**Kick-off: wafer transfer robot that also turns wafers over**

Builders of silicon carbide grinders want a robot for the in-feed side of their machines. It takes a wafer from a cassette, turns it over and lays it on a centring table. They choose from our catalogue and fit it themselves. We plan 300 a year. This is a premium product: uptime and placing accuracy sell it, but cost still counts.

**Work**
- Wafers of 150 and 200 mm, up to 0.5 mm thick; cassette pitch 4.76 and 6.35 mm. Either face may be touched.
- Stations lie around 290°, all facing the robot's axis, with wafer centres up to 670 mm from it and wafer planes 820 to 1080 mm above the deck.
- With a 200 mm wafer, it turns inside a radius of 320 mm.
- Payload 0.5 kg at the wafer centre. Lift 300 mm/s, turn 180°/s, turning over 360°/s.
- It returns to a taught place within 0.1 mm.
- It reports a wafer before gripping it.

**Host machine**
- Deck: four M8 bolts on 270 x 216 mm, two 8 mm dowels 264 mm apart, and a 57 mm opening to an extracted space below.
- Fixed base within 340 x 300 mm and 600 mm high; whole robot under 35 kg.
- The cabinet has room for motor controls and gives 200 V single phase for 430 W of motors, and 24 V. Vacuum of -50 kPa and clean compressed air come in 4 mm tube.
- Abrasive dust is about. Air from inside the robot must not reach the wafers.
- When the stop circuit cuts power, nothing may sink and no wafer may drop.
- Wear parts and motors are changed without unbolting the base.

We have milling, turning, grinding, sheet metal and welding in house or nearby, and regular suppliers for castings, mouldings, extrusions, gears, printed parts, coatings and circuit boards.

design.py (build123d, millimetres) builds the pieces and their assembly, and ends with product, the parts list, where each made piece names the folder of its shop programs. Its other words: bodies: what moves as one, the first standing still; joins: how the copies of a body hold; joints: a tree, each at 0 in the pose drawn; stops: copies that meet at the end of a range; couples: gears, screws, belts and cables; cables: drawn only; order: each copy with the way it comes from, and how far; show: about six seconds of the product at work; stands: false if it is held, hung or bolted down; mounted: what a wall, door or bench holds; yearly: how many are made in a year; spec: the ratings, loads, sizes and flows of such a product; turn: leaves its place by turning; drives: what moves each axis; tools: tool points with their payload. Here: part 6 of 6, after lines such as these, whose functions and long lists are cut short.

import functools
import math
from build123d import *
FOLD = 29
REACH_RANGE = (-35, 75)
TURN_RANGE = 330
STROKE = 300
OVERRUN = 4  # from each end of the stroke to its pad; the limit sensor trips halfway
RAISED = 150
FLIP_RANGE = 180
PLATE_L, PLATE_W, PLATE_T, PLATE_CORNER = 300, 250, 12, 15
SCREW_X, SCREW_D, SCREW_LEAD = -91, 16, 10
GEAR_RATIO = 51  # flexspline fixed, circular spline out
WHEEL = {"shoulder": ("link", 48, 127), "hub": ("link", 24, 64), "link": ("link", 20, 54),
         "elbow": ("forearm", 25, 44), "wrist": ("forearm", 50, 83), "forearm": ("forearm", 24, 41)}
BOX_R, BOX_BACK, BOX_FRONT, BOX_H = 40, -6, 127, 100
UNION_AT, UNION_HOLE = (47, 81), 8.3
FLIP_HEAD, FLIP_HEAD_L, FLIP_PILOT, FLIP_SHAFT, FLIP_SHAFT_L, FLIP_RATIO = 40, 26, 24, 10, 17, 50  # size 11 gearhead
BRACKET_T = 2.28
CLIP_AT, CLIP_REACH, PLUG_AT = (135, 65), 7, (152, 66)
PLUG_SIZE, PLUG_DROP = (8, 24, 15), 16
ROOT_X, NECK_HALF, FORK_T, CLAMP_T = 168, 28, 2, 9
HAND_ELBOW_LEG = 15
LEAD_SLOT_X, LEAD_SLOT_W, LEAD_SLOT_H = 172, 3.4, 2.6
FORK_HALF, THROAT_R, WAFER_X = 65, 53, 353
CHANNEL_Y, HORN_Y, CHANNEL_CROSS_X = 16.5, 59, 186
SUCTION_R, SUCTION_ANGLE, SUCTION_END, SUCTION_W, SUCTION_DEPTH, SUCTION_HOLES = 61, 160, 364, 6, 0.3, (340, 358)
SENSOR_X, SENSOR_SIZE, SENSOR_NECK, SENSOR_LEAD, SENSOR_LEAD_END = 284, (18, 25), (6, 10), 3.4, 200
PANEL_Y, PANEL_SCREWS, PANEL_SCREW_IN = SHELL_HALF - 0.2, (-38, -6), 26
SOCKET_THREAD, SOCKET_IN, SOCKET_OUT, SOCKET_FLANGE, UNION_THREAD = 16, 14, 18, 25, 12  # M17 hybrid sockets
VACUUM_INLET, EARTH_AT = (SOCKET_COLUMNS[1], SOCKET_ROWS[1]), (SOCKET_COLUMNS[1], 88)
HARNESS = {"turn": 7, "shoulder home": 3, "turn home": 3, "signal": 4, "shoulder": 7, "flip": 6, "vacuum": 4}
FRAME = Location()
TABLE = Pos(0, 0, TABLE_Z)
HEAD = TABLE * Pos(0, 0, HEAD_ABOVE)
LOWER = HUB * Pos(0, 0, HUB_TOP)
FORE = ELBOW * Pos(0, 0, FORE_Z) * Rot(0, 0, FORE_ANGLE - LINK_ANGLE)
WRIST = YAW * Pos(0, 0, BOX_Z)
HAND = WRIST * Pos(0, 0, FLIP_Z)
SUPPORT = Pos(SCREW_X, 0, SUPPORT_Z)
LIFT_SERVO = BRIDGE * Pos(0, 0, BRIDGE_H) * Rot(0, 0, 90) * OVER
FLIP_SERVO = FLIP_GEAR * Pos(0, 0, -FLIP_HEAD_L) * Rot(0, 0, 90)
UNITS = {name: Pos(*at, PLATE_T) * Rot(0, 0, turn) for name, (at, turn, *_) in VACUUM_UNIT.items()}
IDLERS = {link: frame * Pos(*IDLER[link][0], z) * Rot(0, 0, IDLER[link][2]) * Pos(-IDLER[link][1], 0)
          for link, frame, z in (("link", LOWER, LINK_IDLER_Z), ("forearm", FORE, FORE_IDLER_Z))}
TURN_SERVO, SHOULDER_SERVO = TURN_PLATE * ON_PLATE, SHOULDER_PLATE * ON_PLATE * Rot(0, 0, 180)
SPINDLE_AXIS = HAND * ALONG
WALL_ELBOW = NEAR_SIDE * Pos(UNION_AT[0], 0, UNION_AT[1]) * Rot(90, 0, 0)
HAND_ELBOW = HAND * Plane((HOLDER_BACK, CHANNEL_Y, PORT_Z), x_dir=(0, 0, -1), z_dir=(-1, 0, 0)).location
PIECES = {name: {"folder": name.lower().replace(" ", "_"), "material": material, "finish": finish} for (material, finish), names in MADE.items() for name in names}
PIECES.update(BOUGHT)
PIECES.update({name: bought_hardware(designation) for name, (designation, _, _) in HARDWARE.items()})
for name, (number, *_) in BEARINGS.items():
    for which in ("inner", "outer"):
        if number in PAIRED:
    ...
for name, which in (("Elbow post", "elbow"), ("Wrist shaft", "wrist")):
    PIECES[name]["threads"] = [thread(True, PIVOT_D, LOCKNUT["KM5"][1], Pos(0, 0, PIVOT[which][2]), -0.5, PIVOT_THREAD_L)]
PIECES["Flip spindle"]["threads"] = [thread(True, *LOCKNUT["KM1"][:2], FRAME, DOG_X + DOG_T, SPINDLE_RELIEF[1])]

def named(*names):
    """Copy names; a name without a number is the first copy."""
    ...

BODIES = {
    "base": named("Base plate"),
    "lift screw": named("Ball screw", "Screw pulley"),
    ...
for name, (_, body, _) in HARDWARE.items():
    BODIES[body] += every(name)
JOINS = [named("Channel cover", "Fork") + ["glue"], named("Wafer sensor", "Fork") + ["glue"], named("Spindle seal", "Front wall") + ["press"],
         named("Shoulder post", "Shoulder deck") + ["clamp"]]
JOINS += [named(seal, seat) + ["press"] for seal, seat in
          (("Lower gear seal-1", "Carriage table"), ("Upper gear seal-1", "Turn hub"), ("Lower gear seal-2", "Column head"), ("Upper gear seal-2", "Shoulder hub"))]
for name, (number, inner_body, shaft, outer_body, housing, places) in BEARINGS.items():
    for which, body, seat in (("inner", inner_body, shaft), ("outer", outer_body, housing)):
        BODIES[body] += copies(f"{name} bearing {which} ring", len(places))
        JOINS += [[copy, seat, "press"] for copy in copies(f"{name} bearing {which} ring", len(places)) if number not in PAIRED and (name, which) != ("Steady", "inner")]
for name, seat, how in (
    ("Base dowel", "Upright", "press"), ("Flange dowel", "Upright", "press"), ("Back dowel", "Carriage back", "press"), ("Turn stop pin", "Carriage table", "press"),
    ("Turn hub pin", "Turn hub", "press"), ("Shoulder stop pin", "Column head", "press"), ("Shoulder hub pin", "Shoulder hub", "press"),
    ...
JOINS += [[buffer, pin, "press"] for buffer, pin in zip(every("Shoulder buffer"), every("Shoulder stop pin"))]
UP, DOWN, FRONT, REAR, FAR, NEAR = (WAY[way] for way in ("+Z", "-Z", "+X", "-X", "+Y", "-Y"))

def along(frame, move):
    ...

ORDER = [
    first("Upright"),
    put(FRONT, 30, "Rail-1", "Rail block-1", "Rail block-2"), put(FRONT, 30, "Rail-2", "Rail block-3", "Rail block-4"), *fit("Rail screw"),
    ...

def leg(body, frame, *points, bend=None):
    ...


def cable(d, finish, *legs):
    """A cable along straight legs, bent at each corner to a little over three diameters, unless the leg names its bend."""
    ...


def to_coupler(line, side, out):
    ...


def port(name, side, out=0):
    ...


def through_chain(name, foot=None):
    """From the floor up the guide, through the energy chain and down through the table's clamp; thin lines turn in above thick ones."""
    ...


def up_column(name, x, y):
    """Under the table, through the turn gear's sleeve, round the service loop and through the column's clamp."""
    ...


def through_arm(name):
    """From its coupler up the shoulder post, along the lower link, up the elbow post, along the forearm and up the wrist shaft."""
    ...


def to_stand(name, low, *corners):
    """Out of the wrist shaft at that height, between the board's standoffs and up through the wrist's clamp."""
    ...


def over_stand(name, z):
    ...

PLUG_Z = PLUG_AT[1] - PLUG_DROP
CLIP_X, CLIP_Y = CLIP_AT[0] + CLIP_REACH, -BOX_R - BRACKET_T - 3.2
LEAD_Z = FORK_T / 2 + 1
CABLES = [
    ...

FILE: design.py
    cable(1.2, "black rubber", leg("wrist", WRIST, (PLUG_AT[0], -BOX_R - BRACKET_T - PLUG_SIZE[1], PLUG_Z + 2), (PLUG_AT[0], -71, PLUG_Z + 2),
                                   (158, -76, 7), (166, -77, 6), (155, -72, PLUG_Z + 1), (166, -65, PLUG_Z + 2)),
          leg("hand", HAND, (LEAD_SLOT_X, -48, LEAD_Z), (LEAD_SLOT_X, -6, LEAD_Z), (LEAD_SLOT_X + 6, 0, LEAD_Z), (SENSOR_LEAD_END - 4, 0, LEAD_Z), (SENSOR_LEAD_END, 0, FORK_T / 2))),
    # Vacuum: inlet, valve, switch, filter, through all joints to the wall fitting, and round the flip axis to the hand
    cable(4, "black rubber", leg("base", FRAME, (VACUUM_INLET[0], PANEL_Y - SOCKET_IN, PLATE_T + VACUUM_INLET[1]), (VACUUM_INLET[0], 72, PLATE_T + VACUUM_INLET[1]), (20, 56, 62)),
          leg("base", UNITS["valve"], (38, 0, 46)), port("valve", 1, 16), port("valve", 1)),
    cable(4, "black rubber", port("valve", -1), port("switch", 1)),
    cable(4, "black rubber", port("switch", -1), port("filter", 1, 46), port("filter", 1)),
    cable(HARNESS["vacuum"], "black rubber", port("filter", -1), port("filter", -1, 14), through_chain("vacuum", (-46, -111, 62)), up_column("vacuum", -3.5, -3.5), to_coupler("vacuum", -1, 14)),
    cable(HARNESS["vacuum"], "black rubber", through_arm("vacuum"), to_stand("vacuum", 14, (17, -18, 26)), over_stand("vacuum", UNION_AT[1]), leg("wrist", WALL_ELBOW, (-13, 0, -10))),
    cable(4, "black rubber", leg("wrist", WALL_ELBOW, (0, 0, 17), (0, 0, 30)),
          leg("wrist", WRIST, (62, -78, 76), (84, -79, 64), (104, -72, 52), (128, -55, 37), (CLIP_X, CLIP_Y, 46), (CLIP_X, CLIP_Y, 78), (CLIP_X, -26, 88)),
          leg("hand", HAND, (142, 14, 39), (142, 42, 17), (143, 42, -34)), leg("hand", HAND_ELBOW, (HAND_ELBOW_LEG + 13, 0, 7), (HAND_ELBOW_LEG, 0, 7))),
]


def hinge(name, on, moves, frame, **more):
    return {"name": name, "type": "hinge", "on": on, "moves": moves, "at": list(frame.position), "axis": along(frame, (0, 0, 1)), **more}


def belted(follows, drive, wheel, driver, belt, **more):
    return {"follows": follows, "drive": drive, "between": named(wheel, driver), "belt": f"{belt}-1", **more}


def geared(follows, drive, ratio, *between):
    return {"follows": follows, "drive": drive, "ratio": ratio, "between": named(*between), "unit": True}


LIFT_RANGE = [-RAISED - OVERRUN, STROKE - RAISED + OVERRUN]  # pad to pad
SHOULDER_RANGE = [FOLD + angle for angle in REACH_RANGE]

product = {
    "name": "Wafer transfer robot with flip wrist",
    "yearly": 300,
    "pieces": PIECES,
    "bodies": BODIES,
    "joins": JOINS,
    "joints": [
        {"name": "lift", "type": "slide", "on": "base", "moves": "carriage", "at": list(TABLE.position), "axis": list(UP), "range": LIFT_RANGE},
        hinge("turn", "carriage", "column", TABLE, range=[-TURN_RANGE / 2, TURN_RANGE / 2]),
        hinge("shoulder", "column", "lower link", LOWER, range=SHOULDER_RANGE),
        hinge("elbow", "lower link", "forearm", FORE, range=[-2 * angle for angle in reversed(SHOULDER_RANGE)]),
        hinge("wrist", "forearm", "wrist", WRIST, range=SHOULDER_RANGE),
        hinge("flip", "wrist", "hand", SPINDLE_AXIS * Pos(0, 0, BOX_FRONT), range=[0, FLIP_RANGE]),
        hinge("lift screw", "base", "lift screw", SUPPORT),
        hinge("lift motor", "base", "lift rotor", Pos(LIFT_SERVO.position)),
        hinge("turn wave", "carriage", "turn wave", TABLE),
        hinge("turn motor", "carriage", "turn rotor", Pos(TURN_SERVO.position)),
        hinge("shoulder wave", "column", "shoulder wave", HEAD),
        hinge("shoulder motor", "column", "shoulder rotor", Pos(SHOULDER_SERVO.position)),
        hinge("link idler", "lower link", "link idler", IDLERS["link"]),
        hinge("forearm idler", "forearm", "forearm idler", IDLERS["forearm"]),
        hinge("flip motor", "wrist", "flip rotor", FLIP_SERVO),
    ],
    "couples": [
        geared("lift screw", "lift", -360 / SCREW_LEAD, "Ball screw", "Ball nut"),
        belted("lift motor", "lift screw", "Lift pulley", "Screw pulley", "Lift belt"),
        geared("turn wave", "turn", GEAR_RATIO, "Wave generator", "Circular spline"),
        belted("turn motor", "turn wave", "Motor pulley", "Gear pulley", "Turn belt"),
        geared("shoulder wave", "shoulder", GEAR_RATIO, "Wave generator-2", "Circular spline-2"),
        belted("shoulder motor", "shoulder wave", "Shoulder motor pulley", "Gear pulley-2", "Shoulder belt"),
        # The arm's two belts are open, not crossed: each runs round a pulley that is fixed to the link before, which turns the sign
        belted("elbow", "shoulder", "Elbow hub", "Shoulder pulley", "Link belt", crossed=True, ratio=-WHEEL["shoulder"][1] / WHEEL["hub"][1]),
        belted("wrist", "elbow", "Wrist pulley", "Elbow pulley", "Forearm belt", crossed=True, ratio=-WHEEL["elbow"][1] / WHEEL["wrist"][1]),
        belted("link idler", "elbow", "Link idler roller", "Elbow hub", "Link belt"),
        belted("forearm idler", "wrist", "Idler roller", "Wrist pulley", "Forearm belt"),
        geared("flip motor", "flip", -FLIP_RATIO, "Flip wave generator", "Flip output"),
    ],
    "stops": [
        {"joint": "lift", "at": LIFT_RANGE[0], "between": named("Carriage table", "Lower pad")},
        {"joint": "lift", "at": LIFT_RANGE[1], "between": named("Carriage back", "Upper pad")},
    ],
    "drives": [
        {"joint": "lift", "by": named("Lift motor stator", "Lift motor rotor"), "rated": 360, "peak": 1080, "speed": 300, "brake": True},
        {"joint": "turn", "by": named("Servo stator", "Servo rotor"), "rated": 22, "peak": 56, "speed": 180},
        {"joint": "shoulder", "by": named("Servo stator-2", "Servo rotor-2"), "rated": 22, "peak": 56, "speed": 180},
        {"joint": "flip", "by": named("Flip motor stator", "Flip motor rotor"), "rated": 3.3, "peak": 8.3, "speed": 360},
    ],
    "tools": [{"on": "Fork-1", "at": list((HAND * Pos(WAFER_X, 0, 0)).position), "payload_kg": 0.5}],
    "cables": CABLES,
    "order": ORDER,
    "show": [
        {"move": {"lift": -90, "turn": -45}, "seconds": 0.8},
        {"move": {"shoulder": 95}, "seconds": 1},
        {"move": {"lift": -100}, "seconds": 0.3},
        {"move": {"lift": -80}, "seconds": 0.3},
        {"move": {"shoulder": 0}, "seconds": 1},
        {"move": {"lift": 100, "turn": 70, "flip": FLIP_RANGE}, "seconds": 1.4},
        {"move": {"shoulder": 95}, "seconds": 1},
        {"move": {"lift": 85}, "seconds": 0.3},
        {"move": {"shoulder": 0}, "seconds": 0.9},
    ],
    "stands": False,
    "mounted": named("Base plate"),
    "spec": {
        "grams": 26000,
        "volts": 200, "watts": 430,  # the four motors' ratings together; drives, fuses and the main switch are the controller's
        "flows": [{"of": "air", "bar": 0.8, "in": list((HAND * Pos(SUCTION_HOLES[0], HORN_Y, -FORK_T / 4)).position),
                   "out": list((HAND_ELBOW * Pos(HAND_ELBOW_LEG - 1, 0, 7)).position), "bore": 0.6}],  # the fork's suction, to the hand's fitting
    },
}
